**What and for whom**
A thermal cycler for 96-well PCR plates with a motorised heated lid, and its controller. Laboratories and robot integrators order it from our catalogue to let a pipetting robot run PCR unattended, also at night.

**Place on the robot's deck**
- Body within 260 × 200 mm, at most 350 mm high with the lid in any position, at most 8 kg.
- The lid may reach up to 90 mm out behind the body; cables leave there too.
- Whatever needn't be at the plate may stand up to 3 m away.

**Plate and gripper**
- Skirted ANSI/SLAS plates, 127.76 × 85.48 mm, 12 to 19 mm high, 50 g filled.
- The gripper comes from above and needs 20 mm free all round the plate.
- After a run a plate can stick with 150 N; the gripper pulls only 10 N.

**Performance**
- Samples at 4 to 99.9 °C in rooms up to 30 °C; at least 2 °C/s heating and 1.5 °C/s cooling.
- Lid at 105 °C, pressing the seal with an adjustable force of up to about 100 N.
- Open, or shut and secured, within 6 s.

**Supply and control**
- 100, 115 or 230 V mains, 350 W at most, IEC 60320 cord.
- RS-232 on a 9-pin connector.

**Safety**
- A caught hand feels at most 150 N anywhere (IEC 61010-1).
- After a power failure the plate can be taken out without tools.

**Business**
- 150 sets a year.
- A premium product: reliability comes before price, but tooling must pay at this volume.
- We are an instrument maker with our own machine, sheet-metal and assembly shops. Suppliers offer castings, mouldings, printed parts, profiles, gears, springs, rubber, plating, painting and circuit boards.

## Design

## What the brief asks of the lid

Pressing is the hardest case. The plate's centre lies 96 mm from the hinge, so 100 N there is 9.6 N m. The lid's weight is about 2.1 kg × 9.81 × 0.1 m = 2.1 N m. A stuck plate asks for 150 N upward, and a caught hand allows 150 N at most. One drive can't be strong enough to press the plate and gentle with a hand, so I split the tasks.

| Choice | Taken | Rejected, and why |
|---|---|---|
| Electronics | Block module on the deck, controller beside the robot | One box: transformer and choke add 3.1 kg to a module of about 7 kg, over the 8 kg limit |
| Lid movement | Hinge at the rear, 110° | Slide to the rear: it needs about 110 mm of guides, and the heated plate must be lifted clear before each slide |
| Holding the lid | Worm drive | Gearmotor on the hinge: it needs a brake to hold 2.1 N m without power |
| Pressing | Hook at the front | Stronger hinge drive: it would have to supply 9.6 − 2.1 = 7.5 N m, and could press a hand as hard |
| Block | Aluminium | Silver: it conducts better, but stores as much heat per volume and costs far more |

## Hinge drive

A 25 mm gearmotor of 0.3 N m turns a one-start worm and a 34-tooth bronze wheel: 0.3 × 34 × 0.42 = 4.28 N m, of which I count on 4.2. At 170 rpm the lid moves at 30°/s. The lead angle is 4.8°, and an efficiency of 0.42 implies a friction angle of about 6.5°, so the worm holds the lid when power goes.

The worm runs in two 608 bearings in the deck. An Oldham coupling keeps its thrust off the motor. The wheel sits between two friction linings: 2,850 N × 0.1 × 2 × 11.1 mm slips at 6.3 N m, which is 370 N at the teeth. 

## The last two millimetres

Motor and weight give 4.2 + 2.1 = 6.3 N m, or 66 N at the plate. The missing 34 N are 1.1 mm on springs of 30 N/mm, and 2.0 mm at the hook. The hook draws 3 mm, so it can finish the job. The shut switch answers within 2.3 mm of the stop, so the hook turns only when it can reach.

Locked, the hook pulls at most 100 × 96/167 = 57 N. Its ramp ends in a dwell, so it holds without current. Spring force is highest where the ramp is flattest, which suits a 0.6 N m gearmotor.

## Setting the pressure

A knob turns an M24 × 3 spindle, which moves a panel above four springs. Fifteen steps of 22.5° give 2.8 mm. With 0.5 mm preload the force runs from 15 to 99 N, about 5.6 N a step. A ring inside the knob shifts the zero for plates 10 to 21 mm high.

The heated plate is 84 × 122 × 5 mm, which stores about 124 J/K. A 60 W mat takes it from 25 to 105 °C in about 3 minutes before losses.

## Freeing a stuck plate

Four levers lie under the plate's corners, 0.8 mm below the skirt, so the plate seats in the wells and not on them. A cam on the hinge shaft presses a roller on the rear lever shaft, and noses on the rear levers work the front ones. The cam lifts 3.5 mm at 33 mm from that shaft. The pads, 37 mm out, rise about 3.8 mm and the plate 3 mm. The levers then drop back and leave it loose. No extra motor is needed, but the levers also lift and lower the plate each time the lid shuts.

## Heat in and out

Four Peltier modules lie between the block and a finned sink. One bolt through the middle of each presses it with 750 N, or 0.43 MPa. The block stores about 116 J/K, so 2 °C/s takes 232 W. The modules draw 26 V × 6.5 A = 169 W and must pump the other 63 W. That is for the bare block: a plate filled to 50 g holds 28 g of sample, about 117 J/K more. Four folded fin packs give 0.4 m². Two fans draw room air in at the front, because a foam collar seals them to the wall.

## Hands

A rod hangs below the lid's edge. It trips at 0.3 N m, which is 1.6 N at the front, and bars the closing drive; the worm then stops the lid where it is.

The gap between the roof's rear edge and the hinge housing is the weak place. That edge turns 41.3 mm from the axis. Over a flat top the gap would open to 19 mm at 32° and close again on either side. So the housing's top is an arc about the axis, and the edge passes it at every angle with 2.7 to 3.9 mm, too little for a finger. I limit the motor to 2.1 N m closing and 2.9 N m opening, and allow 4.2 N m only near shut and for 2 s after.

## Making 150 sets

Moulds and press tools don't pay at this volume, so most shapes come from sheet, plate, bar and profile.

| Pieces | Material | Process and what it asks |
|---|---|---|
| Tray, base shell, chassis, rear panel | Steel DC01, 1.5 mm | Laser, brake (the rear panel stays flat); reliefs at corners, clinch nuts |
| Hinge covers | Steel DC01, 1 mm | Laser, brake; the arc is bent in small steps |
| Controller cover, lid skin | Aluminium 5052 | Laser, brake; cheeks welded |
| Deck, hinge plates, lid arms, frame, roof, heated plate, motor mount | Aluminium 6061-T6 | Milling; pocket corners of 3.2 mm or more for a 6 mm cutter |
| Sample block | Aluminium 6061-T6, gold finish | Milling |
| Heat sink, rectifier cooler | Aluminium 6063-T6 | Profile, sawn and machined |
| Knob | Aluminium 6061-T6 | Turning, milled groove |
| Retainer, heater carrier | Phenolic laminate | Milling; they insulate |
| Worm, hinge shaft | 42CrMo4 | Turning; the worm's journal is ground |
| Hook | 16MnCr5 | Milling, hardening |
| Bushes, spindle nut | Phosphor bronze | Turning |
| Levers; trip pins | Stainless 303 | Milling; turning |
| Gaskets, baffles, fan collar | Foam | Cutting |

Motors, couplings, worm wheel, bearings, Peltier modules, fans, transformer and connectors are bought.

## Cables, assembly, service

One power and one signal cable join the units. Two 3.5 mm looms enter the lid through a slot 13.5 mm from the hinge axis, where they move little.

The deck carries catch, lifter and hinge. The thermal stack comes up from below, and the lid goes on as one group, placed by four dowels that fix the worm's centre distance. The worm then screws itself up into the wheel. Five screws free the rear panel, and a hand reaches the junction board.

## Check against the brief

- **Deck space:** met. 232 × 173 mm of 260 × 200, over rod, pivot caps and connector posts, without the plugs; the roof's front edge sweeps to 120 + √(186² + 38²) = 310 mm of 350.
- **Swing behind:** met, 73 mm of 90, at the knob.
- **8 kg on the deck:** about 7 kg estimated, of 12.9 kg in all; to be weighed.
- **Plate heights:** met, 10 to 21 mm for plates of 12 to 19.
- **Gripper room:** met. The least is 23 mm, where 20 are needed, at the catch's screw heads.
- **Stuck plate:** the levers are laid out for 150 N; to be tested.
- **4 to 99.9 °C, and ramps:** to be tested, the 4 °C hold in a 30 °C room first. With a full plate the ramps miss by calculation: the bare block's 3.5 °C/s up and 2.5 down, at most, shrink by 116/233 to 1.7 and 1.2. The modules must pump more, unless the buyers, still to be asked, need 2 and 1.5 only at a smaller fill.
- **Lid at 105 °C:** to be tested.
- **Pressing force:** 15 to 99 N by calculation; to be tested. At the top setting the motor leaves the lid 2.0 mm short, close to the 2.3 mm at which the shut switch answers. With a tenth less torque the hook might not start, so the lid needs a stronger gearmotor, limited to 150 × 0.05 − 2.1 = 5.4 N m for the hand's sake.
- **6 s:** 110/30 + 55/60 = 4.6 s at nominal speed, plus a creep on to the stop; to be tested.
- **Mains, 350 W:** met by calculation; a ramp draws 330 VA. The cord and RS-232 connectors are as asked.
- **150 N on a hand:** met by calculation; to be measured. A flat top on the hinge housing would miss it: when closing, a 16 mm finger in the gap would have a lever of only √(41.3² − 38²) = 16 mm and get about (2.1 + 2.1) / 0.016 = 260 N from motor and weight. The arc leaves the roof's edge 41.3 − 38.6 = 2.7 mm over the rear cover and 41.3 − 37.4 = 3.9 mm over the front one, so no finger gets in. Under the lid a hand meets the heater carrier first, at least 50 mm from the axis, where motor and weight give at most 6.3 / 0.05 = 126 N.
- **Power failure:** with the power cable unplugged, a 9 V block held to contacts at the rear frees the hook and opens the lid; to be tested.
- **Tooling:** no moulds, but the profiles of heat sink and rectifier cooler may need dies of their own; not costed. Their share per set at 150 a year has to be worked out before release.
- **Reliability, unattended:** not shown; worm wheel, cam and Peltier modules have to be worked out for a number of runs that the buyers have yet to name.

Other trade-offs: the lid has end switches but no encoder, there is no stop button, and a spill can enter the hinge housing at the joint of its covers. The last two stay open: the buyers must say whether their robot's stop has to cut the drives, and the joint needs a seal.

design.py (build123d, millimetres) builds the pieces and their assembly, and ends with product, the parts list, where each made piece names the folder of its shop programs. Its other words: bodies: what moves as one, the first standing still; joins: how the copies of a body hold; joints: a tree, each at 0 in the pose drawn; stops: copies that meet at the end of a range; couples: gears, screws, belts and cables; followers: pushed along until they touch; springs: their two ends; cables: drawn only; order: each copy with the way it comes from, and how far; show: about six seconds of the product at work; carries: the load of its use; yearly: how many are made in a year; spec: the ratings, loads, sizes and flows of such a product; drives: what moves each axis; tools: tool points with their payload. Part 1 of 5:

FILE: design.py
"""Robotic 96-well PCR thermal cycler: a block module with a motorised heated lid, and its controller."""

import math
from typing import NamedTuple

from build123d import *


UP, DOWN, FRONT, REAR, FAR, NEAR = (0, 0, 1), (0, 0, -1), (1, 0, 0), (-1, 0, 0), (0, 1, 0), (0, -1, 0)
SIDES = (-1, 1)
CUT = Mode.SUBTRACT
ON_FACE = (Align.CENTER, Align.CENTER, Align.MIN)
PITCH = {2: 0.4, 3: 0.5, 4: 0.7, 5: 0.8, 6: 1.0}
CLEARANCE = {2: 2.4, 3: 3.4, 4: 4.5, 6: 6.6}
CLINCH_HOLE = {3: 4.2, 4: 5.4}
SUNK_HEAD = 6.8  # countersink for ISO 10642 M3
SHEET, THIN_SHEET = 1.5, 1.0
STEEL_BEND, ALLOY_BEND = 1.0, 1.5  # inner bend radii
CORNER = 3.2  # inside corners left by a 6 mm end mill
VENT_HEIGHT, BASE_VENT_HEIGHT, VENT_PITCH = 3, 4, 6
RUNNING = 0.05  # comes off each shaft that turns in a reamed bore
PRESS, LEAD_IN = 0.04, 0.5
PIN_GRIP = 0.02  # a hole that holds a dowel is reamed so much under its size
# each gearmotor drives through an Oldham coupling, which takes up 1 mm of offset; its set screws bear on flats
COUPLING_D, COUPLING_L, COUPLING_HUB, STUB_D, SHAFT_FLAT = 12, 15, 4, 5, 0.5
STUB_R = (STUB_D - 0.02) / 2
COUPLING_SCREWS = -COUPLING_HUB / 2, COUPLING_HUB / 2 - COUPLING_L  # on the driven shaft, on the motor's


class Holes(NamedTuple):
    """Like holes: plain, flat (bottomed), tap, ream or bore; their mouths, the way into the metal and the depth at full size."""
    kind: str
    d: float
    at: list
    way: tuple
    depth: float
    blind: bool = False
    sink: float = 0
    pitch: float = 0

    @property
    def lead(self):
        return self.pitch or PITCH[self.d]

    @property
    def pilot(self):
        """The drill that comes first."""
        return round({"plain": self.d, "flat": self.d, "ream": round(self.d, 1) - 0.25 + 0.05 * (self.d < 13), "bore": self.d - 0.6}.get(self.kind) or self.d - self.lead, 2)

    @property
    def pilot_depth(self):
        return self.depth + self.blind * ({"plain": 0.01, "ream": 0.7}.get(self.kind) or 2 * self.lead)


def polar(radius, degrees):
    return radius * math.cos(math.radians(degrees)), radius * math.sin(math.radians(degrees))


# ---------------------------------------------------------------- Controller: x from its rear, y from its near side, z from the bench
CASE_L, CASE_W, CASE_TOP, COVER_HEM = 375, 190, 125, 12
CASE_FOOT_D, CASE_FOOT_H = 20, 13
CASE_FLOOR = CASE_FOOT_H + SHEET
WALL_SET_BACK, WALL_GAP = 3, 0.3
CASE_WALLS = (WALL_SET_BACK, CASE_L - WALL_SET_BACK)
TRAY_FLANGE_TOP, TRAY_TAB_L, TRAY_TAB_H = 32, 19, 12
UPPER_SCREW_END, UPPER_SCREW_Z, LOWER_SCREW_PITCH, LOWER_SCREW_Z = 14.5, 108, 135, 25
COVER_SCREWS = [(UPPER_SCREW_END, UPPER_SCREW_Z), (CASE_L - UPPER_SCREW_END, UPPER_SCREW_Z),
                *[(CASE_L / 2 + k * LOWER_SCREW_PITCH, LOWER_SCREW_Z) for k in (-1, 0, 1)]]
CASE_FEET = [(CASE_L / 2 + i * 166, CASE_W / 2 + j * 67) for i in SIDES for j in SIDES]
MAINS_Y, PORT_Y = 163.5, 52
INLET, SELECTOR = (MAINS_Y, 38), (MAINS_Y, 77)
SERIAL_PORT, SIGNAL_PORT, POWER_PORT = (PORT_Y, 104), (PORT_Y, 84), (PORT_Y, 58)
INLET_CUTOUT, INLET_SCREWS = (27.5, 31.5), 36  # IEC 60320 C14 with fuse drawer
SELECTOR_THREAD, SOCKET_THREAD = 20, 18
DSUB = {9: (17.9, 25), 37: (56.5, 63.5)}  # IEC 60807-3, sizes E and C: width over the male shell, distance of the posts
DSUB_HEIGHT, JACK_POST_H = 9.3, 5
# vents of the rear wall: top row, rows, from y, to y
CASE_VENTS = [(115, 1, 10, 180), (109, 3, 72, 180), (109, 3, 10, 32), (88, 3, 100, 138), (70, 5, 68, 138), (70, 5, 10, 36), (40, 4, 10, 138)]
FAN_SIZE, FAN_DEPTH, FAN_HOLES, FAN_CORNER = 60, 25, 50, 4
CASE_FAN, MAINS_SWITCH, SWITCH_CUTOUT = (143, 54), (143, 104), (19, 12.7)  # on the front wall
CASE_FRONT_VENTS = [(CASE_FAN[1] + 4 * VENT_PITCH, 9, CASE_FAN[0] - 21, CASE_FAN[0] + 21)]
TRANSFORMER, TRANSFORMER_D, TRANSFORMER_H, TRANSFORMER_DISH = (170, 122), 115, 62, 4
FILTER, FILTER_SIZE, FILTER_SCREWS = (62, 112), (46, 44, 29), 58
FILTER_TABS, TAB_SIZE, RECEPTACLE_SIZE = [(-16, 14), (-8, 14), (8, -14), (16, -14), (-16, -14)], (0.8, 6.3, 8), (4, 8.5, 14)  # IEC 61210 flat tabs; the last one earths the can
EARTH_STUD, BOND_STUD, FILTER_STUD, COVER_STUD = (22, 128), (22, 92), (22, 56), (60, 140)  # cover and filter each have an earth lead of their own
FLOOR_STUDS = [EARTH_STUD, BOND_STUD, FILTER_STUD]
LIMITER, LIMITER_SIZE, LIMITER_SCREWS, LIMITER_LEADS = (78, 156), (20, 34, 30), [(0, s * 12) for s in SIDES], 10  # holds the inrush to 12 A
CHOKE, CHOKE_CORE, CHOKE_COIL, CHOKE_FOOT_T = (174, 28), (54, 18, 45), (36, 38, 27), 2  # spreads the charging pulses of the reservoir
CHOKE_SCREWS = [(i * 22, j * 14.5) for i in SIDES for j in SIDES]
WIRE_CLIPS, CLIP_BORE = [(x, 181) for x in (110, 240, 315)], 5  # keep the mains cores off the boards
COOLER, COOLER_SIZE, COOLER_BASE, COOLER_WALL = (300, CASE_FAN[0]), (60, 52, 30), 8, 7
COOLER_FIN, COOLER_FIN_PITCH, RECTIFIER_SIZE = 2, 8, (28.5, 28.5, 11)
COOLER_SCREWS = [(i * 22, j * (COOLER_SIZE[1] - COOLER_WALL) / 2) for i in SIDES for j in SIDES]

# ---------------------------------------------------------------- Block module: x from its rear, y from its middle, z from the bench
MODULE_AT = (143.5, 328, 0)
BASE_L, BASE_W, FOOT_D, FOOT_H, PILLAR_L = 226, 168, 16, 8, 80
FLOOR = FOOT_H + SHEET
UNDER_RIM = FLOOR + PILLAR_L
BASE_TOP = UNDER_RIM + SHEET
RIM_Y = 73.5  # line of the front pillars, the feet and the heat sink's screws
FRONT_PILLARS, REAR_PILLARS, REAR_FEET = ([(x, s * y) for s in SIDES] for x, y in ((208, RIM_Y), (41, 58), (18, RIM_Y)))
RIM_WINDOW_X, RIM_WINDOW_W, RIM_THROAT_W = (58, 213), 136, 106
BASE_FRONT_VENTS = [(80, 10, -60, -3), (80, 10, 3, 60)]
BASE_REAR_VENTS = [(86, 2, 7, 50), (74, 3, 7, 78), (56, 6, 19, 78), (50, 1, -44, 16), (44, 3, -78, -58), (26, 1, -78, -32), (26, 1, -29, 16), (74, 1, -78, -40), (86, 2, -50, -39)]
FLOOR_VENTS = [(21, 8, 8, 35), (-33, 5, 8, 35), (57, 5, 8, 35), *[(y, 3, 50, 110) for y in (75, -63)], (39, 14, 47, 84)]  # more way out for the warm air
CHASSIS_HALF, UPSTAND_TOP, RIM_TAB_Y, RIM_TAB_FOOT = BASE_W / 2 - SHEET - WALL_GAP, 22, 79, 76  # they carry the rear panel
UPSTAND_SCREWS, RIM_TAB_SCREWS = [(k * 60, 16.5) for k in (-1, 0, 1)], [(s * 70, 82) for s in SIDES]
MODULE_SIGNAL_PORT, MODULE_POWER_PORT = (-20, 38), (-58, 63)
BATTERY_PORTS, BATTERY_SCREWS = [(-16, 64), (-16, 80)], 32  # one for the lid, one for the lock

HINGE_X, HINGE_Z, LID_RANGE = 40, 120, 110
BLOCK_X = 136  # middle of the block, the heated plate and the knob
DECK_X, DECK_STEP_X, DECK_W, DECK_H, DECK_CORNER = (3, 222), 66, 158, 19, 4
DECK_TOP = BASE_TOP + DECK_H
LEDGE_TOP, LEDGE_Y = BASE_TOP + 5, 72.5  # carries the hinge plates
DECK_SKIN = DECK_TOP - 2

# hinge housing: its top is an arc about the hinge axis, which the roof's rear edge passes within 4 mm, so that no finger gets in; the lid's sides run at SLOPE
SLOPE, REAR_COVER_R, FRONT_COVER_R = 24, 38.6, 37.4
HOUSING_X, SEAM_X, SEAM_CORNER, COVER_LAP = (2, 62), 39, 5, 6
PLATE_Y, PLATE_T = 63, 12
HOUSING_HALF = PLATE_Y + PLATE_T
PLATE_SCREWS, PLATE_DOWELS = ([(x, 67.5) for x in xs] for xs in ((14, 52), (23, 43)))  # the dowels fix the centre distance of the worm drive
PLATE_DOWEL = 4, 10
FRONT_COVER_SCREW_Z, REAR_COVER_SCREWS = 138, [(s * 56, 101) for s in SIDES]
HINGE_D, BUSH_D, BUSH_FLANGE_D, BUSH_FLANGE_T, BUSH_SHRINK = 10, 14, 17, 1.2, 0.03  # pressing in closes the bore by the last
KEY, KEY_SEAT, KEY_TOP = 3, 1.8, 6.4  # DIN 6885, 3 x 3
SHAFT_CLIP, CLIP_GROOVE, CLIP_Y = (8, 16, 1), (8, 1.05), PLATE_Y - 0.1  # DIN 6799; the clips take the thrust of the worm
SLOT_R = 13.5  # both hinge plates have a slot round the bush: the near one for the looms, the far one for the open stop
LOOM_D, LOOM_SLOT, LOOM_SPREAD, LOOM_CLIP_BORE, LOOM_CLIP_X = 3.5, 8, 9, 7.5, 116  # two side by side take so many degrees more at each end of the slot
LOOM_WINDOW, LOOM_RISER_Y = ((14, 26), (-52, -24)), -34
OPEN_PIN, OPEN_SLOT = (6, 12), 6.4

# worm drive
MODULE, WHEEL_TEETH, WORM_D, PRESSURE_ANGLE, BACKLASH = 1, 34, 12, 20, 0.05
WHEEL_FACE, WHEEL_RIM_D = 8, 37  # the throat gives line contact: 160 MPa under the lid's weight, 280 when the clutch slips
WORM_LEAD = math.pi * MODULE
WHEEL_D = MODULE * WHEEL_TEETH
WORM_X, WORM_Y = HINGE_X - (WHEEL_D + WORM_D) / 2, 30
WORM_L, WORM_NECK_D = 14, 9.4
WORM_GROOVE = math.pi * MODULE / 2 - 2.5 * MODULE * math.tan(math.radians(PRESSURE_ANGLE)) + BACKLASH  # width at the root
WORM_BEARING, SHOULDER_BORE = (8, 22, 7), 19  # two 608 in one bore of the deck: 850 N radial and 370 N axial when the clutch slips, of 1370 N static
MOUNT_PILOT, MOUNT_PLAY = 2, 2  # so much of the lower bearing stands out of the deck; the motor mount clears its rim and bears only on its face
BEARING_FOOT = BASE_TOP - MOUNT_PILOT
WORM_SHOULDER = BEARING_FOOT + 2 * WORM_BEARING[2]
WORM_CLIP, WORM_CLIP_GROOVE = (6, 12, 0.7), 0.75  # DIN 6799; it takes the worm's upward thrust
COUPLING_TOP = BEARING_FOOT - 2
MOUNT_SIZE, MOUNT_FLOOR, MOUNT_SCREWS, MOUNT_RELIEF = (28, 44, 27), 3, 34, 8.5
# slip clutch, from the wheel's near face; it runs in the worm's grease: 2850 N on two linings at a friction of 0.1 give 6.3 N m, three times the lid's weight
CLUTCH_D, WHEEL_BORE, SLEEVE_D, SLEEVE_FLATS, CLUTCH_BOSS, CLUTCH_FLANGE_T, CLUTCH_PIN = 28, 15, 14, 12.6, (18, 8), 3, 3
LINING_T, CLUTCH_RING_T, DISC_SPRING_T, DISC_SPRING_H, CLUTCH_NUT = 1, 2, 1.5, 1.66, (21, 7)  # the spring is 2.15 high when free
CLUTCH_RING_Z = WHEEL_FACE + LINING_T
CLUTCH_NUT_Z = CLUTCH_RING_Z + CLUTCH_RING_T + DISC_SPRING_H
CLUTCH_BOSS_Z = -LINING_T - CLUTCH_FLANGE_T
CLUTCH_PIN_Z, SLEEVE_TIP = CLUTCH_BOSS_Z - CLUTCH_BOSS[1] / 2, 21
WHEEL_Y = WORM_Y - WHEEL_FACE / 2
LID_MOTOR = dict(d=25, length=52, shaft=4, reach=12, boss=7, screws=17, thread=3)
LID_MOTOR_Z = BASE_TOP - MOUNT_SIZE[2]

# cams on the hinge shaft: one works the lifter, two the switches for nearly shut and open
CAM_R, CAM_LIFT, CAM_NOSE, CAM_T, CAM_WELL, CAM_PIN, LIFT_PEAK = 10, 3.5, 3, 8, 5, (3, 18), 64
LOBE_R, LOBE_HUB_R, LOBE_ARC, LOBE_LEAD = 13, 9, 40, 3  # the edge of a lobe crosses its switch so many degrees before the lid's stop
SWITCH_CAM_Y, SWITCH_D, SWITCH_L, SWITCH_PITCH, SWITCH_GAP = 6, 5, 20, 0.5, 0.5
SWITCH_FACE_Z = HINGE_Z - LOBE_R - SWITCH_GAP
SHUT_SWITCH_L, SHUT_SWITCH_GAP = 35, 0.2  # it looks up out of the catch at the shut stop, and is set to answer within 2.3 of it, which the hook can draw
CAM_AIMS = LIFT_PEAK, LOBE_LEAD - LOBE_ARC / 2, LID_RANGE - LOBE_LEAD + LOBE_ARC / 2  # lid angles at which the nose and the two lobes point down

# plate lifter
ROCKER_D, ROCKER_OFF, ROCKER_Z, ROCKER_HUB = 6, 63, 95, 5.5
LEVER_Y, LEVER_T, PAD_FROM, PAD_TO, PAD_PROUD = 64, 6, 17, 37, 0.2
PAD_GAP, LIFT_RANGE = 0.8, 6.5  # the lowered pads clear the skirt, so the plate seats in the wells
NOSE_D, FINGER_T, LEVER_H, LEVER_BLEND, CROSS_PIN = 4, 3, 7, 2.2, 2
PILLOW_L, PILLOW_T, PILLOW_H, PILLOW_R, PILLOW_SCREWS = 24, 8, 6, 5, 17
PILLOW_CLEARANCE = 3.2  # ISO 273 fine keeps the bearings of one shaft in line; they are tightened with the shaft in them
DECK_PAD = ROCKER_Z + PILLOW_H
ROCKERS = [BLOCK_X + s * ROCKER_OFF for s in SIDES]
PILLOWS = [(x, s * (LEVER_Y - LEVER_T / 2 - PILLOW_T / 2 - 0.2)) for x in ROCKERS for s in SIDES]
ROLLER_ARM_Y, ROLLER_ARM_T, ROLLER, RETURN_X = -30, 10, (4, 12, 8), 56.5  # stud cam follower: 210 N as the plate breaks out, of 1700 N static
ROLLER_STUD_L, ROLLER_THREAD_L, ROLLER_COLLAR, ROLLER_BOSS_D = 11, 6, (7.7, 0.5), 9
ROLLER_Z = HINGE_Z - CAM_R - ROLLER[1] / 2
ROLLER_Y = ROLLER_ARM_Y + ROLLER_ARM_T / 2 + ROLLER_COLLAR[1]
MIDDLE_PILLOW = ROCKERS[0], ROLLER_ARM_Y + (ROLLER_ARM_T + PILLOW_T) / 2 + 0.7  # in line with the roller, so that its force doesn't bend the shaft
CAM_YS = ROLLER_Y + ROLLER[2] / 2, -SWITCH_CAM_Y, SWITCH_CAM_Y

# thermal stack; the wells and the plate follow ANSI/SLAS 1 and 4
WELL_PITCH, WELL_ROWS, WELL_COLUMNS, WELL_TAPER, WELL_DEPTH, WELL_FOOT_D, WELL_FILLET = 9, 8, 12, 17, 9.5, 3, 1
PLATE_SIZE, PLATE_FLANGE = (85.48, 127.76, 15.5), 2.4
PLATE_Z = DECK_TOP + PAD_PROUD + PAD_GAP
PLATE_TOP = PLATE_Z + PLATE_SIZE[2]
CUP_D, GAP_D, BLOCK_SIZE, BLOCK_CORNER, BLOCK_BASE, WELL_FLOOR = 6.4, 6.3, (76, 113), 3.5, 1.5, 2  # 116 J/K, for at most 3.5 K/s up and 2.5 K/s down
BLOCK_H, BLOCK_THREAD_L = WELL_FLOOR + WELL_DEPTH, 8.5
BLOCK_Z = PLATE_Z + 0.5 - WELL_FLOOR
PELTIER_SIZE, PELTIER_HOLE, FOIL, PROBE_D, PROBE_L = (35, 50, 3.8), 4, 0.2, 2, 10
PELTIER_AT = 2 * WELL_PITCH, 3 * WELL_PITCH
STACK_BOLTS = [(i * PELTIER_AT[0], j * PELTIER_AT[1]) for i in SIDES for j in SIDES]  # one through the middle of each module: 750 N, 0.43 MPa
PEDESTAL_TOP = BLOCK_Z - PELTIER_SIZE[2] - 2 * FOIL
SINK_L, SINK_W, SINK_EAR_W, SINK_EAR_T, SINK_LEDGE, RIB = 100, 120, 156, 6, 96, (20, 0.6)
FIN_ROOT, FIN_TIP, SINK_WALL = 86, 24, 4
FIN_T, FIN_PITCH, FIN_COUNT = 0.6, 3, 8  # four folded packs of 0.1 m2 each: 0.2 K/W from the modules to the room
FIN_PACKS = [s * y for s in SIDES for y in (12, 42.5)]  # the bolts lie in the two lanes between them, which a baffle shuts
PACK_W, BAFFLE_SIZE = (FIN_COUNT - 1) * FIN_PITCH + FIN_T, (20, FIN_ROOT - FIN_TIP, 12)
WASHER_STACK = 3.2, 7, 4
CUT_OUT_SIZE, CUT_OUT_Y, CUT_OUT_Z = (20, 7.5, 3.6), 36, 91
BLOCK_FUSE_SIZE, BLOCK_FUSE_Y = (11.5, 3.3, 3.3), 54.3  # one in each string of modules, against the block
RETAINER_SCREWS = [(i * 46, j * PELTIER_AT[1]) for i in SIDES for j in SIDES]  # the retainer stands on the sink and only squeezes the two gaskets
SINK_SCREWS = [(i * 40, j * RIM_Y) for i in SIDES for j in SIDES]
RETAINER_SIZE, RETAINER_RISE_L, RETAINER_LIP, RETAINER_WINDOW = (99, 120.6), 80, 2.4, (71, 107)
RETAINER_CHAMFER = 1  # leads the skirt in from 1.9 off centre; the wells centre it to 0.6
GASKET_T, FOAM_SQUEEZE, GASKET_BED = 2, 0.3, 84
GASKET_GAP = (1 - FOAM_SQUEEZE) * GASKET_T
LIP_Z = BLOCK_Z + BLOCK_BASE + GASKET_GAP
LEAD_Y, LEAD_Z, SINK_PROBE_Y = 11, 106.7, 22  # the Peltier leads leave the retainer here
LEAD_D, LEAD_HOLES, MIDDLE_LEADS = 1.4, (2.5, 4), [(-0.9, 0, 1.4), (0.9, 0, 1.4), (0, 0.9, 0.6)]  # y, z and size in the middle hole
DUCT_X, DUCT_FLOOR, DUCT_TOP, DUCT_ROOF, DUCT_SCREWS = (100, 197), 22, 83, 88.5, [(115, 70), (175, 70)]
MODULE_FANS = [(s * 30.5, 56) for s in SIDES]
COLLAR_T, COLLAR_W = 12, 6

# lid
LID_HEM, LID_TOP, CHEEK_R, CHEEK_CORNER, ROOF_X = 98.5, 155, 28, 12, 62
CHEEK_OFF = (LID_TOP - HINGE_Z) * math.cos(math.radians(SLOPE)) - (ROOF_X - HINGE_X) * math.sin(math.radians(SLOPE))
EAVE, ROOF_H, ROOF_INSET = 3, 14, 21.5
ROOF_TOP = LID_TOP + ROOF_H
ROOF_RIM, ROOF_STEP, ROOF_SKIN, ROOF_ROOM = 5, 3.5, 4, ((90, 208), 132)
PIVOT_CAP_D, PIVOT_CAP_H, PIVOT_STEP_D, PIVOT_STEM_D, PIVOT_STEM_L = 13, 2.5, 8, 4, 6
PIVOT_GRIP, PRY_GAP = 0.02, (1.5, 0.5)  # a blade goes under the rim and lifts the cap
BARB_GROOVE, BARB_PITCH = (3.5, 0.9), 2  # two grooves leave rings that bite
ARM_T, ARM_HEM, ARM_FRONT = 6, DECK_TOP + 1.5, 222
ARM_OUT = BASE_W / 2 - SHEET - 0.2
ARM_IN = ARM_OUT - ARM_T
FRAME_X, FRAME_T, FRAME_WINDOW, SHELL_TAB_X = (69, 222.5), 8, (92, 132), 213.5
FRAME_Z = LID_TOP - FRAME_T
ARM_SCREW_X, TAB_SCREWS = (80, BLOCK_X, 190), [(217.5, s * 72) for s in SIDES]
ROOF_SCREWS = [(BLOCK_X + i * 52, j * 50) for i in SIDES for j in SIDES]
SHUT_STOP, SHUT_STOP_L = (210, -22), 20  # its head lands on the catch; it is set so that the hook just draws it tight
BAIL_D, BAIL_BEND, BAIL_SWING, BAIL_TAB_W, BAIL_TAB_T = 4, 6, 0.62, 30, 1.5  # the swing lifts its front to the hem
BAIL_Z, BAIL_Y, BAIL_X = LID_HEM - 2 - BAIL_D / 2, (BASE_W - BAIL_D) / 2, (HINGE_X + 1, BASE_L - 1)
BAIL_PIVOT, BAIL_PIN_D, BAIL_LEVER_H, BAIL_LEVER_IN, BAIL_FLOAT = (HINGE_X, 104.5), 3, 7, 80.05, 0.25
BAIL_LEVER_OUT, BAIL_LEVER_Y = BAIL_LEVER_IN + BAIL_TAB_T, BAIL_LEVER_IN + BAIL_TAB_T / 2
BAIL_SPRING, BAIL_SPRING_Z, BAIL_LUG_W, LUG_REBATE = dict(wire=0.3, outer=3, active_coils=8, free_length=13, fitted_length=10), 112, 6, 3.2  # 1.5 N each
TRIP_X, TRIP_Z, TRIP_PIN, TRIP_HOLE = 174, 139.8, (2, 10), 5.5  # at rest a pin on each lever lies on the floor of a hole in the arm, and holds a microswitch closed
TRIP_SEAT_D, TRIP_GRIP, TRIP_HEAD = 2.5, 0.03, (5, 0.5)  # the pin's head seats on the lever, and the cheek behind it keeps it in
TRIP_LUG_X, TRIP_REBATE = TRIP_X + 9, (TRIP_X - 12.5, TRIP_X + 14)  # the lug is cranked, clear of the switch's nuts
MICROSWITCH, MICROSWITCH_HOLES, PLUNGER_OFF = (19.8, 6.4, 10.2), (9.5, 2.9), 2.75  # DIN 41635 B: it switches 8.4 +-0.5 above its holes
SWITCH_PLAY_D = 3.2  # holes in the arm: each switch is set 0.3 past its switching point, and clamped
PLUNGER, PLUNGER_OUT, PLUNGER_PRESSED = (1.6, 2.8, 3), 0.8, 0.8  # at rest it stands 8.1 above the holes, and the pin rises 1.45
MICROSWITCH_X, MICROSWITCH_Y, MICROSWITCH_Z = TRIP_X - PLUNGER_OFF, ARM_IN - MICROSWITCH[1] / 2, TRIP_Z - TRIP_PIN[0] / 2 - PLUNGER_OUT - MICROSWITCH[2]

# pressure knob
KNOB_D, KNOB_TOP_D, KNOB_H, KNOB_ROUND, KNOB_CAP_D, KNOB_CAP_T, POINTER_Z = 90, 66, 25, 5, 38, 2.5, 5.5
KNOB_Z = ROOF_TOP + 0.5
KNOB_STEPS, KNOB_STEP, DETENT_R, DETENT_D, BALL_D, DETENT_FLOOR = 15, 22.5, 41, 3, 4, ROOF_TOP - 10
KNOB_RANGE = KNOB_STEPS * KNOB_STEP
TICK_R, TICK_W, TICK_DEPTH = (46.5, 51), 1.5, 0.3  # the scale on the roof, a tick for each step
STOP_R, STOP_PIN_D, STOP_GROOVE_W, STOP_GROOVE_DEPTH = 30, 4, 14, 11
KNOB_WEB, RING_D, RING_T, RING_PIN_R, RING_PIN_D, RING_HOLES = 13, 26, 4, 4.6, 2.5, 18
SPINDLE_THREAD, SPINDLE_PITCH, SPINDLE_THREAD_L, SPINDLE_RELIEF = 24, 3, 14.5, (20, 5)
SPINDLE_COLLAR, SPINDLE_JOURNAL, SPINDLE_SEAT, KNOB_BUSH_D, KNOB_BUSH_FLANGE = (28, 2), 18, 14, 22, 1
COLLAR_TOP = ROOF_TOP - ROOF_SKIN - KNOB_BUSH_FLANGE
NUT_D, NUT_L, NUT_FLANGE = 32, 12.5, (38, 1.5)
HOT_PLATE_SIZE, HEATER_SIZE, INSULATION_T = (84, 122, 5), (76, 96, 1), 2
HOT_PLATE_TOP = PLATE_TOP + HOT_PLATE_SIZE[2]
CARRIER_SIZE, CARRIER_SKIRT, CARRIER_T, SPRING_SEAT, HEATER_LEAD = (92, 130), 3.5, 5, 1.5, (30, -22)
SPRING = dict(wire=1.2, outer=10, active_coils=4, free_length=15.5, fitted_length=15)  # four give 15 to 100 N
BALL_Z = KNOB_Z - math.sqrt(BALL_D ** 2 - DETENT_D ** 2) / 2
DETENT_SPRING = dict(wire=0.5, outer=3.8, active_coils=6, free_length=9.5, fitted_length=7.75)
POST_D, POST_THREAD, POST_THREAD_L, POST_SLEEVE_D = 5, 4, 8, 7  # shoulder screws; each seats on a steel sleeve that stands on the heated plate
POSTS = [(i * 36, j * 55) for i in SIDES for j in SIDES]
SPRING_Z = HOT_PLATE_TOP + CARRIER_T - SPRING_SEAT
PANEL_Z, PANEL_T, PANEL_R, PANEL_ARM = SPRING_Z + SPRING["fitted_length"], 5, 34, 16
GUIDE_Y, GUIDE_D, GUIDE_L, GUIDE_Z = 27, 5, 26, 142.5

# front lock
CATCH_X, CATCH_FOOT_L, CATCH_TOP_L, CATCH_H, CATCH_TOE = (205, 219), 136, 70, 22, 2.5
CATCH_SLOT, CATCH_SLOT_DEPTH, CATCH_SLOT_Z, CATCH_SCREWS = 6.6, 12.5, DECK_TOP + 8, [(212, s * 32) for s in SIDES]
CATCH_PIN_D, CATCH_PIN_L, CATCH_PIN_Z, KEEPER_SCREWS = 4, 16, DECK_TOP + 17, [(s * 9, DECK_TOP + 10) for s in SIDES]
LOCK_X, LOCK_Z, LOCK_RANGE = CATCH_X[0] + CATCH_PIN_D / 2, FRAME_Z - PILLOW_H, 55
HOOK_T, HOOK_HUB, HOOK_OUTER, HOOK_DRAW, HOOK_TIP, HOOK_DWELL, HOOK_HEEL = 5, 5.6, 21, 3, 32, 4, 40
HOOK_R = LOCK_Z - CATCH_PIN_Z + CATCH_PIN_D / 2
LOCK_BEARING_Y = HOOK_T / 2 + 0.5 + PILLOW_T / 2
LOCK_SWITCHES = [polar(18.5, 270 - a) for a in (47, 88)]  # locked, free
LOCK_SHAFT_L, LOCK_STUB_Y = 23, LOCK_BEARING_Y + PILLOW_T / 2 + 0.7
LOCK_MOTOR = dict(d=16, length=42, shaft=3, reach=9, boss=6, screws=11, thread=2)
LOCK_MOTOR_Y = LOCK_STUB_Y + COUPLING_L - COUPLING_HUB + LOCK_MOTOR["reach"]
BRACKET_W, BRACKET_SCREWS, LOCK_CHANNEL = 13, [(LOCK_X, LOCK_MOTOR_Y - y) for y in (15, 8.5)], 2.5

# ---------------------------------------------------------------- Boards: size, holes, and sockets as (kind, x, y, turn)
BOARD_T, BOARD_ROUND, BOARD_HOLE, STANDOFF_L, BOARD_SPACER_L = 1.6, 2, 3.2, 8, 5
VH_PITCH, VH_HOLE = 3.96, 1.7  # JST VH power headers
SOCKET_KINDS = {  # length, width, height with the plug in
    "VH2": (7.9, 8.5, 16.5), "VH4": (15.8, 8.5, 16.5), "VH10": (39.5, 8.5, 16.5), "IDC16": (27.9, 8.9, 15), "IDC40": (58.4, 8.9, 15),
    "XH2": (7.4, 5.75, 9.8), "XH3": (9.9, 5.75, 9.8), "XH4": (12.4, 5.75, 9.8), "PH2": (5.9, 4.5, 8), "PH3": (7.9, 4.5, 8), "PH4": (9.9, 4.5, 8), "PH8": (17.9, 4.5, 8)}


class Board(NamedTuple):
    size: tuple
    holes: list
    sockets: dict


def corners(length, width, inset=4.5):
    return [(i * (length / 2 - inset), j * (width / 2 - inset)) for i in SIDES for j in SIDES]


POWER_BOARD = Board((130, 100), corners(130, 100), {
    "J1": ("VH4", 40, 43, 0), "J2": ("VH10", -57, 17, 90), "J3": ("IDC16", -57, -25, 90), "J4": ("XH3", 60, -34, 90)})
PROCESSOR_BOARD = Board((84, 70), corners(84, 70), {
    "J1": ("IDC16", 35, -11, 90), "J2": ("IDC40", -1, 27, 0), "J3": ("PH3", -22, -29, 0)})
JUNCTION_BOARD = Board((56, 102), corners(56, 102), {  # fans, lid motor, thermistors and batteries each have a plug of their own
    "J1": ("IDC40", -20, 10, 90), "J2": ("VH10", 0, -34, 0), "J3": ("VH2", 7, -19, 0), "J4": ("VH2", 19, -19, 0),
    "J5": ("XH3", 13, -46, 0), "J6": ("XH3", 13, 46, 0), "J7": ("PH4", -10, 46, 0), "J8": ("XH4", -7, -12, 90),
    "J9": ("PH2", 20, -3, 0), "J10": ("PH2", 20, 7, 0), "J11": ("PH3", 4, 22, 0), "J12": ("PH3", 4, 32, 0), "J13": ("XH2", -10, -46, 0),
    "J14": ("XH2", 4, 11, 0), "J15": ("PH8", -7, 6, 90), "J16": ("PH3", 20, 16, 0)})
LID_BOARD = Board((36, 44), [(-13.5, -17.5), (7.5, 17.5), (13.5, -17.5)], {
    "J1": ("XH4", -13.5, 13, 90), "J2": ("XH2", -3, 17, 0), "J3": ("PH2", 12, 8, 0), "J4": ("PH2", -3, 9, 0),
    "J5": ("PH3", -3, -17, 0), "J6": ("PH3", -3, -9, 0), "J7": ("PH2", -3, 0, 0), "J8": ("PH8", -13.5, -3.5, 90)})
POWER_BOARD_AT, PROCESSOR_BOARD_AT, JUNCTION_BOARD_AT, LID_BOARD_AT = (297, 59), (78, 44), (62, 0), (203, -53)


def about(centre, points):
    return [(centre[0] + x, centre[1] + y) for x, y in points]


def at_level(z, points):
    return [(x, y, z) for x, y in points]


LID_BOARD_SCREWS = about(LID_BOARD_AT, [(x, -y) for x, y in LID_BOARD.holes])  # it hangs parts down


# ---------------------------------------------------------------- Features that many pieces share
def level(z):
    return Plane.XY.offset(z)


def side(y):
    """Sketch plane with x and z; it extrudes toward -y."""
    return Plane.XZ.offset(-y)


def end(x):
    """Sketch plane with y and z; it extrudes toward +x."""
    return Plane.YZ.offset(x)


def both(half):
    return -half, half


def around(middle, size):
    return middle - size / 2, middle + size / 2


def slab(xs, ys, zs, radius=0.0, mode=Mode.ADD):
    """A block or a pocket between the given limits, with round upright corners."""
    (x0, x1), (y0, y1), (z0, z1) = sorted(xs), sorted(ys), sorted(zs)
    with BuildSketch(level(z0), mode=Mode.PRIVATE) as outline:
        with Locations(((x0 + x1) / 2, (y0 + y1) / 2)):
            RectangleRounded(x1 - x0, y1 - y0, radius) if radius else Rectangle(x1 - x0, y1 - y0)
    extrude(outline.sketch, z1 - z0, mode=mode)


def pad(size, zs, radius=0.0, mode=Mode.ADD):
    slab(both(size[0] / 2), both(size[1] / 2), zs, radius, mode)


def rounds(points, d, zs, mode=Mode.ADD):
    with Locations(*at_level(min(zs), points)):
        Cylinder(d / 2, abs(zs[1] - zs[0]), align=ON_FACE, mode=mode)


def disc(d, zs, mode=Mode.ADD):
    rounds([(0, 0)], d, zs, mode)


def hexagon(across, zs, mode=Mode.ADD):
    with BuildSketch(level(min(zs)), mode=Mode.PRIVATE) as outline:
        RegularPolygon(across / 2, 6, major_radius=False)
    extrude(outline.sketch, abs(zs[1] - zs[0]), mode=mode)


def turned(profile, mode=Mode.ADD):
    """Revolves (radius, z) points about z."""
    with BuildSketch(Plane.XZ, mode=Mode.PRIVATE) as outline:
        Polygon(*profile, align=None)
    revolve(outline.sketch, Axis.Z, mode=mode)


def groove(root_d, d, zs):
    turned([(root_d / 2, zs[0]), (d, zs[0]), (d, zs[1]), (root_d / 2, zs[1])], CUT)


def folded(plane, points, width, t=SHEET, radius=STEEL_BEND):
    """Bent sheet: the points are the corners of its middle line."""
    with BuildSketch(plane, mode=Mode.PRIVATE) as section:
        with BuildLine():
            FilletPolyline(*points, radius=radius + t / 2)
        trace(line_width=t)
    extrude(section.sketch, width, dir=plane.z_dir)


def drill(*tables):
    for holes in tables:
        with Locations(*[Plane(p, z_dir=holes.way).location for p in holes.at]):
            Cylinder(holes.d / 2, holes.depth, align=ON_FACE, mode=CUT)
            if holes.sink:
                Cone(holes.sink / 2, 0, holes.sink / 2, align=ON_FACE, mode=CUT)
            if holes.blind:
                Cylinder(holes.pilot / 2, holes.pilot_depth, align=ON_FACE, mode=CUT)
                with Locations((0, 0, holes.pilot_depth)):
                    Cone(holes.pilot / 2, 0, 0.3 * holes.pilot, align=ON_FACE, mode=CUT)


def circles(points, d):
    with Locations(*points):
        Circle(d / 2)


def vents(fields, height=VENT_HEIGHT):
    for top, rows, start, stop in fields:
        with Locations(*[((start + stop) / 2, top - k * VENT_PITCH) for k in range(rows)]):
            SlotOverall(stop - start, height)


def pair(centre, distance):
    return about(centre, [(s * distance / 2, 0) for s in SIDES])


def fan_holes(centre):
    return about(centre, corners(FAN_HOLES, FAN_HOLES, 0))


def d_shape(width, height):
    """The D of a D-sub, wide side up."""
    with BuildSketch(mode=Mode.PRIVATE) as outline:
        Trapezoid(width + 0.6, height, 80, rotation=180)
        fillet(outline.vertices(), min(2.4, height / 3))
    return outline.sketch


def dsub_cutout(centre, pins):
    width, posts = DSUB[pins]
    with Locations(centre):
        add(d_shape(width + 0.6, DSUB_HEIGHT + 0.7))
    circles(pair(centre, posts), 3.2)


def slope_z(x, off):
    """Height at x of the line at SLOPE that passes the hinge axis at the given distance."""
    return HINGE_Z + off / math.cos(math.radians(SLOPE)) + (x - HINGE_X) * math.tan(math.radians(SLOPE))


def near(vertices, *points):
    return [vertices.sort_by_distance((*p, 0))[0] for p in points]


def inner_corners(sketch):
    """The corners of an outline that point into the metal."""
    face = sketch.face()
    probes = [Vector(*polar(0.2, 10 * k + 5)) for k in range(36)]
    return [v for v in face.outer_wire().vertices() if sum(face.is_inside(Vector(v) + p) for p in probes) > 19]


def bush(bore, d, length, flange_d, flange_t):
    """Profile of a flanged bush: flange below z = 0, lead-ins at its nose and in its bore."""
    r, outer = bore / 2, (d + PRESS) / 2
    return [(r + 0.3, -flange_t), (flange_d / 2, -flange_t), (flange_d / 2, 0), (outer, 0), (outer, length - 0.6), (outer - 0.3, length),
            (r + 0.3, length), (r, length - 0.3), (r, 0.3 - flange_t)]


# ---------------------------------------------------------------- Controller pieces
def make_cover():
    t = SHEET / 2
    with BuildPart() as cover:
        folded(end(0), [(t, COVER_HEM), (t, CASE_TOP - t), (CASE_W - t, CASE_TOP - t), (CASE_W - t, COVER_HEM)], CASE_L, radius=ALLOY_BEND)
        with BuildSketch(side(CASE_W)):
            circles(COVER_SCREWS, CLEARANCE[3])
        extrude(amount=CASE_W, mode=CUT)
    return cover.part


CASE_STANDOFFS = about(POWER_BOARD_AT, POWER_BOARD.holes) + about(PROCESSOR_BOARD_AT, PROCESSOR_BOARD.holes)
FLOOR_SCREWS = pair(FILTER, FILTER_SCREWS) + about(COOLER, COOLER_SCREWS) + about(LIMITER, LIMITER_SCREWS) + about(CHOKE, CHOKE_SCREWS)


def make_tray():
    t, reach = SHEET / 2, SHEET + STEEL_BEND
    (rear, front), floor, top = CASE_WALLS, CASE_FOOT_H + t, CASE_TOP - SHEET - WALL_GAP
    flat, skin = SHEET + reach, SHEET + t
    with BuildPart() as tray:
        folded(side(CASE_W - flat), [(rear + t, top), (rear + t, floor), (front - t, floor), (front - t, top)], CASE_W - 2 * flat)
        folded(end(rear + 2 * reach), [(skin, TRAY_FLANGE_TOP), (skin, floor), (CASE_W - skin, floor), (CASE_W - skin, TRAY_FLANGE_TOP)], front - rear - 4 * reach)
        for wall, inward in ((rear, 1), (front, -1)):
            # the walls widen to the cover, and a tab in a relief takes each upper screw
            with BuildSketch(end(wall)):
                with Locations((CASE_W / 2, top)):
                    RectangleRounded(CASE_W - 2 * (SHEET + WALL_GAP), top - CASE_FOOT_H - 2 * reach, 1.5, align=(Align.CENTER, Align.MAX))
            extrude(amount=inward * SHEET)
            for ys in ((0, flat + 1), (CASE_W - flat - 1, CASE_W)):
                slab((wall, wall + inward * SHEET), ys, around(UPPER_SCREW_Z, TRAY_TAB_H + 2 * SHEET), mode=CUT)
            x, tip = wall + inward * t, wall + inward * TRAY_TAB_L
            folded(level(UPPER_SCREW_Z - TRAY_TAB_H / 2), [(tip, skin), (x, skin), (x, CASE_W - skin), (tip, CASE_W - skin)], TRAY_TAB_H)
        with BuildSketch(end(rear)):
            vents(CASE_VENTS)
            with Locations(INLET):
                RectangleRounded(*INLET_CUTOUT, 2)
            circles(pair(INLET, INLET_SCREWS), CLEARANCE[3])
            circles([SELECTOR], SELECTOR_THREAD + 0.2)
            circles([POWER_PORT], SOCKET_THREAD + 0.2)
            dsub_cutout(SERIAL_PORT, 9)
            dsub_cutout(SIGNAL_PORT, 37)
        extrude(amount=SHEET, mode=CUT)
        with BuildSketch(end(front - SHEET)):
            vents(CASE_FRONT_VENTS)
            circles(fan_holes(CASE_FAN), CLEARANCE[3])
            with Locations(MAINS_SWITCH):
                Rectangle(*SWITCH_CUTOUT)
        extrude(amount=SHEET, mode=CUT)
        with BuildSketch(side(CASE_W)):
            circles(COVER_SCREWS, CLINCH_HOLE[3])
        extrude(amount=CASE_W, mode=CUT)
        with BuildSketch(level(CASE_FOOT_H)):
            circles(CASE_FEET, CLINCH_HOLE[4])
            circles(CASE_STANDOFFS, CLINCH_HOLE[3])
            circles(FLOOR_STUDS, 4)
            circles([TRANSFORMER], CLEARANCE[6])
            circles(FLOOR_SCREWS, CLEARANCE[3])
        extrude(amount=SHEET, mode=CUT)
    return tray.part


def comb(plane, half, root, top, tip, wall, fins, fin_t):
    """Section of a finned profile: a base, two walls and the fins that hang between them."""
    with BuildSketch(plane, mode=Mode.PRIVATE) as section:
        with Locations((0, tip)):
            Rectangle(2 * half, top - tip, align=(Align.CENTER, Align.MIN))
        flanks = [wall - half, *[y + s * fin_t / 2 for y in sorted(fins) for s in SIDES], half - wall]
        for a, b in zip(flanks[::2], flanks[1::2]):
            with Locations(((a + b) / 2, root)):
                RectangleRounded(b - a, root - tip + 5, 1, align=(Align.CENTER, Align.MAX), mode=CUT)
    return section.sketch


COOLER_HOLES = [Holes("tap", 3, at_level(0, COOLER_SCREWS), UP, 8, blind=True),
                Holes("tap", 4, [(0, 0, COOLER_SIZE[2])], DOWN, COOLER_BASE)]


def cooler_section():
    length, width, height = COOLER_SIZE
    fins = [(k - 1.5) * COOLER_FIN_PITCH for k in range(4)]
    return comb(end(-length / 2), width / 2, height - COOLER_BASE, height, 0, COOLER_WALL, fins, COOLER_FIN)


def make_rectifier_cooler():
    with BuildPart() as cooler:
        extrude(cooler_section(), COOLER_SIZE[0], dir=FRONT)
        drill(*COOLER_HOLES)
    return cooler.part


def bare_board(board):
    with BuildPart() as laminate:
        pad(board.size, (0, BOARD_T), BOARD_ROUND)
        rounds(board.holes, BOARD_HOLE, (0, BOARD_T), CUT)
        for kind, x, y, turn in board.sockets.values():
            if kind.startswith("VH"):
                pins = int(kind[2:])
                rounds(about((x, y), [polar((k - (pins - 1) / 2) * VH_PITCH, turn) for k in range(pins)]), VH_HOLE, (0, BOARD_T), CUT)
    return laminate.part


def make_power_board():
    return bare_board(POWER_BOARD)


def make_processor_board():
    return bare_board(PROCESSOR_BOARD)


def make_junction_board():
    return bare_board(JUNCTION_BOARD)


def make_lid_board():
    return bare_board(LID_BOARD)


# ---------------------------------------------------------------- Base of the block module
HINGE_SCREWS, HINGE_DOWELS = ([(x, s * y) for s in SIDES for x, y in places] for places in (PLATE_SCREWS, PLATE_DOWELS))
RIM_SCREWS = FRONT_PILLARS + REAR_PILLARS + HINGE_SCREWS + about((BLOCK_X, 0), SINK_SCREWS)


def make_base_shell():
    t, reach, half = SHEET / 2, SHEET + STEEL_BEND, BASE_W / 2
    tab_x, tab_root = SHEET + t, SHEET + reach + 1
    with BuildPart() as shell:
        folded(end(HOUSING_X[0]), [(t - half, FOOT_H), (t - half, BASE_TOP - t), (half - t, BASE_TOP - t), (half - t, FOOT_H)], BASE_L - HOUSING_X[0] - reach)
        folded(side(half - reach), [(RIM_WINDOW_X[1], BASE_TOP - t), (BASE_L - t, BASE_TOP - t), (BASE_L - t, FOOT_H)], BASE_W - 2 * reach)
        # the sides run past both ends of their bends and close the front corners
        for s in SIDES:
            slab((0, BASE_L), (s * half, s * (half - SHEET)), (FOOT_H, BASE_TOP - reach))
        slab((BASE_L - SHEET, BASE_L), both(half - SHEET - 0.2), (FOOT_H, BASE_TOP - reach))
        # the rim ends in two tabs for the rear panel
        slab((0, tab_root), both(RIM_TAB_Y + SHEET), (UNDER_RIM, BASE_TOP), mode=CUT)
        folded(side(RIM_TAB_Y), [(tab_root, BASE_TOP - t), (tab_x, BASE_TOP - t), (tab_x, RIM_TAB_FOOT)], 2 * RIM_TAB_Y)
        with BuildSketch(end(SHEET)):
            circles(RIM_TAB_SCREWS, CLINCH_HOLE[3])
        extrude(amount=SHEET, mode=CUT)
        slab(RIM_WINDOW_X, both(RIM_WINDOW_W / 2), (UNDER_RIM, BASE_TOP), 2, CUT)
        slab((0, BLOCK_X), both(RIM_THROAT_W / 2), (RIM_TAB_FOOT, BASE_TOP), mode=CUT)
        rounds(RIM_SCREWS, CLEARANCE[4], (UNDER_RIM, BASE_TOP), CUT)
        with BuildSketch(end(BASE_L - SHEET)):
            vents(BASE_FRONT_VENTS, BASE_VENT_HEIGHT)
        extrude(amount=SHEET, mode=CUT)
    return shell.part

def make_rear_panel():  # it goes on last, and with it off a hand reaches the junction board
    with BuildPart() as panel:
        with BuildSketch(end(0)):
            with Locations((0, FOOT_H)):
                RectangleRounded(2 * CHASSIS_HALF, BASE_TOP - FOOT_H, 1, align=(Align.CENTER, Align.MIN))
        extrude(amount=SHEET)
        with BuildSketch(end(0)):
            vents(BASE_REAR_VENTS, BASE_VENT_HEIGHT)
            dsub_cutout(MODULE_SIGNAL_PORT, 37)
            circles([MODULE_POWER_PORT], SOCKET_THREAD + 0.2)
            circles([p for port in BATTERY_PORTS for p in pair(port, BATTERY_SCREWS)] + UPSTAND_SCREWS + RIM_TAB_SCREWS, CLEARANCE[3])
            with Locations(*BATTERY_PORTS):
                SlotOverall(24, 11)
        extrude(amount=SHEET, mode=CUT)
    return panel.part


def make_chassis():
    t = SHEET / 2
    with BuildPart() as chassis:
        folded(side(CHASSIS_HALF), [(SHEET + t, UPSTAND_TOP), (SHEET + t, FOOT_H + t), (BASE_L - SHEET - WALL_GAP, FOOT_H + t)], 2 * CHASSIS_HALF)
        with BuildSketch(end(SHEET)):
            circles(UPSTAND_SCREWS, CLINCH_HOLE[3])
        extrude(amount=SHEET, mode=CUT)
        with BuildSketch(level(FOOT_H)):
            circles(FRONT_PILLARS + REAR_PILLARS, CLEARANCE[4])
            circles(REAR_FEET, CLINCH_HOLE[4])
            vents(FLOOR_VENTS, BASE_VENT_HEIGHT)
            circles(about(JUNCTION_BOARD_AT, JUNCTION_BOARD.holes), CLINCH_HOLE[3])
        extrude(amount=SHEET, mode=CUT)
    return chassis.part


MOUNT_BOLTS = [(0, s * MOUNT_SCREWS / 2) for s in SIDES]
DECK_HOLES = [
    Holes("tap", 4, at_level(BASE_TOP, FRONT_PILLARS + REAR_PILLARS + about((BLOCK_X, 0), SINK_SCREWS) + about((WORM_X, WORM_Y), MOUNT_BOLTS)), UP, 10, blind=True),
    Holes("tap", 3, at_level(DECK_PAD, [p for centre in (*PILLOWS, MIDDLE_PILLOW) for p in pair(centre, PILLOW_SCREWS)]), UP, 5, blind=True),
    Holes("tap", POST_THREAD, [(RETURN_X, ROLLER_ARM_Y, DECK_PAD)], UP, DECK_TOP - DECK_PAD),
    Holes("tap", SWITCH_D, [(HINGE_X, s * SWITCH_CAM_Y, BASE_TOP) for s in SIDES], UP, DECK_H - CAM_WELL, pitch=SWITCH_PITCH),
    Holes("tap", SWITCH_D, [(*SHUT_STOP, DECK_PAD)], UP, DECK_TOP - DECK_PAD, pitch=SWITCH_PITCH),
    Holes("bore", WORM_BEARING[1], [(WORM_X, WORM_Y, BASE_TOP)], UP, WORM_SHOULDER - BASE_TOP),
    Holes("plain", CLEARANCE[4], at_level(BASE_TOP, HINGE_SCREWS), UP, LEDGE_TOP - BASE_TOP),
    Holes("ream", PLATE_DOWEL[0] - PIN_GRIP, at_level(BASE_TOP, HINGE_DOWELS), UP, LEDGE_TOP - BASE_TOP),
    Holes("plain", CLEARANCE[4], at_level(DECK_PAD, CATCH_SCREWS), UP, DECK_TOP - DECK_PAD),
    Holes("tap", 3, [(DECK_X[0], y, z) for y, z in REAR_COVER_SCREWS], FRONT, 6.5, blind=True)]


def make_deck():
    (rear, front), whole, lever_out = DECK_X, (BASE_TOP, DECK_TOP), LEVER_Y + LEVER_T / 2
    opening = RETAINER_SIZE[0] + 1, RETAINER_SIZE[1] + 0.4
    with BuildPart() as deck:
        for half, zs in ((LEDGE_Y, (BASE_TOP, LEDGE_TOP)), (PLATE_Y - 0.2, (LEDGE_TOP, DECK_TOP))):
            with BuildSketch(level(zs[0])) as plan:
                outline = [(rear, half), (DECK_STEP_X, half), (DECK_STEP_X, DECK_W / 2), (front, DECK_W / 2)]
                Polygon(*[(x, -y) for x, y in outline], *outline[::-1], align=None)
                fillet(near(plan.vertices(), *[(DECK_STEP_X, s * half) for s in SIDES]), CORNER)
                fillet(near(plan.vertices(), *[(front, s * DECK_W / 2) for s in SIDES]), DECK_CORNER)
            extrude(amount=zs[1] - zs[0])
        # opening for the retainer, with a bay for each lever
        slab(around(BLOCK_X, opening[0]), both(opening[1] / 2), whole, CORNER, CUT)
        for s in SIDES:
            slab((BLOCK_X + s * (ROCKER_OFF - PAD_TO - 3), BLOCK_X + s * opening[0] / 2), both(lever_out + 0.5), whole, CORNER, CUT)
        # underside: room for the lifter and the Peltier leads
        slab((RIM_WINDOW_X[0], front - 4), both(RIM_WINDOW_W / 2), (BASE_TOP, DECK_PAD), CORNER, CUT)
        slab((HINGE_X, ROCKERS[0]), around(ROLLER_ARM_Y, ROLLER_ARM_T + 4), (BASE_TOP, DECK_PAD), CORNER, CUT)
        slab((HOUSING_X[1], BLOCK_X), (MIDDLE_PILLOW[1] + PILLOW_T / 2 + 1.5, LEVER_Y - 16), (BASE_TOP, DECK_SKIN), CORNER, CUT)
        slab((BLOCK_X, CATCH_X[0] - 1), both(LEVER_Y - 16), (BASE_TOP, DECK_SKIN), CORNER, CUT)
        for s in SIDES:
            slab(around(BLOCK_X, 2 * ROCKER_OFF + 10), (s * opening[1] / 2, s * RIM_WINDOW_W / 2), (BASE_TOP, DECK_SKIN), CORNER, CUT)
        # inside the hinge housing: windows for the roller and the loom, wells for cams and wheel, seat of the worm bearings
        slab((HINGE_X - 10, HINGE_X + 12), (ROLLER_ARM_Y - ROLLER_ARM_T / 2 - 2, ROLLER_Y + ROLLER[2] + 2.5), whole, CORNER, CUT)
        slab(*LOOM_WINDOW, whole, CORNER, CUT)
        slab((HINGE_X - 11, HINGE_X + 13), both(SWITCH_CAM_Y + 6), (DECK_TOP - CAM_WELL, DECK_TOP), CORNER, CUT)
        slab(around(HINGE_X, 34), (WHEEL_Y + CLUTCH_BOSS_Z - 2, WHEEL_Y + SLEEVE_TIP + 1), (WORM_SHOULDER + 1.5, DECK_TOP), CORNER, CUT)
        slab((WORM_X - 10, HINGE_X), around(WORM_Y, 16), (WORM_SHOULDER + 1.5, DECK_TOP), CORNER, CUT)
        slab((HINGE_X - 11, HINGE_X + 13), around(WORM_Y, WHEEL_FACE + 6), (HINGE_Z - WHEEL_RIM_D / 2 - 0.7, DECK_TOP), CORNER, CUT)
        rounds([(WORM_X, WORM_Y)], SHOULDER_BORE, whole, CUT)
        drill(*DECK_HOLES)
    return deck.part


CATCH_HOLES = [Holes("tap", 4, at_level(DECK_TOP, CATCH_SCREWS), UP, 9, blind=True),
               Holes("plain", SWITCH_D + 0.3, [(*SHUT_STOP, DECK_TOP)], UP, CATCH_H),
               Holes("tap", 3, [(CATCH_X[0], y, z) for y, z in KEEPER_SCREWS], FRONT, 6, blind=True)]


def make_catch():
    (rear, front), foot, top = CATCH_X, CATCH_FOOT_L / 2, DECK_TOP + CATCH_H
    with BuildPart() as catch:
        with BuildSketch(end(rear)):
            half = [(foot, DECK_TOP), (foot, DECK_TOP + CATCH_TOE), (CATCH_TOP_L / 2, top)]
            Polygon(*half, *[(-y, z) for y, z in half[::-1]], align=None)
        extrude(amount=front - rear)
        with BuildSketch(end(rear)):
            with Locations((0, CATCH_SLOT_Z)):
                RectangleRounded(CATCH_SLOT, CATCH_H, 2.7, align=(Align.CENTER, Align.MIN))
        extrude(amount=CATCH_SLOT_DEPTH, mode=CUT)
        with BuildSketch(end(rear)):  # bed of the dowel that the hook takes
            with Locations((0, CATCH_PIN_Z)):
                RectangleRounded(CATCH_PIN_L + 2.4, CATCH_PIN_D + 0.04, 1.6)
        extrude(amount=CATCH_PIN_D, mode=CUT)
        drill(*CATCH_HOLES)
    return catch.part


def make_keeper():
    with BuildPart() as keeper:
        with BuildSketch(end(CATCH_X[0] - SHEET)):
            with Locations((0, DECK_TOP + 3)):
                RectangleRounded(28, CATCH_H - 4, 1.5, align=(Align.CENTER, Align.MIN))
            with Locations((0, CATCH_SLOT_Z)):
                RectangleRounded(CATCH_SLOT, CATCH_H, 1, align=(Align.CENTER, Align.MIN), mode=CUT)
            with Locations(*KEEPER_SCREWS):
                Circle(CLEARANCE[3] / 2, mode=CUT)
        extrude(amount=SHEET)
    return keeper.part


# ---------------------------------------------------------------- Hinge
def hinge_plate_holes(s):
    return [Holes("tap", 4, [(x, s * y, LEDGE_TOP) for x, y in PLATE_SCREWS], UP, 10.5, blind=True),
            Holes("ream", PLATE_DOWEL[0] + PIN_GRIP, [(x, s * y, LEDGE_TOP) for x, y in PLATE_DOWELS], UP, 6, blind=True),
            Holes("tap", 3, [(HOUSING_X[1] - THIN_SHEET, s * (PLATE_Y + PLATE_T / 2), FRONT_COVER_SCREW_Z)], REAR, 6.5, blind=True),
            Holes("ream", BUSH_D, [(HINGE_X, s * PLATE_Y, HINGE_Z)], (0, s, 0), PLATE_T)]


def hinge_slot(width, start, stop):  # round the hinge axis, between two lid angles
    with BuildSketch(mode=Mode.PRIVATE) as slot:
        with BuildLine(mode=Mode.PRIVATE) as swing:
            CenterArc((HINGE_X, HINGE_Z), SLOT_R, start, stop - start)
        SlotArc(swing.line.edge(), width)
    return slot.sketch


def loom_way(width):
    return hinge_slot(width, -LOOM_SPREAD, LID_RANGE + LOOM_SPREAD)


def over_hinge(r, *xs):
    """Points at the given x on an arc over the hinge axis."""
    return [(x, HINGE_Z + math.sqrt(r ** 2 - (x - HINGE_X) ** 2)) for x in xs]


def hinge_plate(slot):
    rear, front, foot_z = HOUSING_X[0] + 2 * THIN_SHEET, HOUSING_X[1] - THIN_SHEET, BASE_TOP + 0.2
    start, top, stop = over_hinge(FRONT_COVER_R - THIN_SHEET - 0.2, rear, HINGE_X, front)
    with BuildPart() as plate:
        with BuildSketch(side(HOUSING_HALF)) as outline:
            with BuildLine():
                Polyline(start, (rear, foot_z), (front, foot_z), stop)
                ThreePointArc(stop, top, start)
            make_face()
            fillet(near(outline.vertices(), stop), 2.5)
            add(slot, mode=CUT)
        extrude(amount=PLATE_T)
        slab((0, HOUSING_X[1]), (PLATE_Y, LEDGE_Y + 0.5), (BASE_TOP, LEDGE_TOP), mode=CUT)
        drill(*hinge_plate_holes(1))
    return plate.part


def make_far_hinge_plate():  # the pin in the far arm meets the end of the slot when the lid is open
    play = math.degrees((OPEN_SLOT - OPEN_PIN[0]) / 2 / SLOT_R)
    return hinge_plate(hinge_slot(OPEN_SLOT, -3, LID_RANGE - play))


def make_near_hinge_plate():
    return mirror(hinge_plate(loom_way(LOOM_SLOT)), Plane.XZ)


def hinge_cover(wall, seam, r, foot_z, bend=0.0):
    """Thin sheet that rises as a wall and then runs round the hinge axis to the seam."""
    inner = wall + math.copysign(THIN_SHEET, seam - wall)
    corner, top, lip = over_hinge(r, wall, (wall + seam) / 2, seam)
    low_corner, low_top, low_lip = over_hinge(r - THIN_SHEET, inner, (inner + seam) / 2, seam)
    with BuildSketch(side(HOUSING_HALF), mode=Mode.PRIVATE) as section:
        with BuildLine():
            Polyline(corner, (wall, foot_z), (inner, foot_z), low_corner)
            ThreePointArc(low_corner, low_top, low_lip)
            Line(low_lip, lip)
            ThreePointArc(lip, top, corner)
        make_face()
        if bend:
            fillet(near(section.vertices(), corner), bend + THIN_SHEET)
            fillet(near(section.vertices(), low_corner), bend)
    extrude(section.sketch, 2 * HOUSING_HALF, dir=NEAR)


def make_rear_hinge_cover():
    with BuildPart() as cover:
        hinge_cover(HOUSING_X[0], SEAM_X, REAR_COVER_R, BASE_TOP + 0.2)
        fillet(cover.faces().sort_by(Axis.X)[-1].edges().sort_by(SortBy.LENGTH)[:2], SEAM_CORNER)
        with BuildSketch(end(HOUSING_X[0])):
            circles(REAR_COVER_SCREWS, CLEARANCE[3])
        extrude(amount=THIN_SHEET, mode=CUT)
    return cover.part


FRONT_COVER_SCREWS = [(s * (PLATE_Y + PLATE_T / 2), FRONT_COVER_SCREW_Z) for s in SIDES]
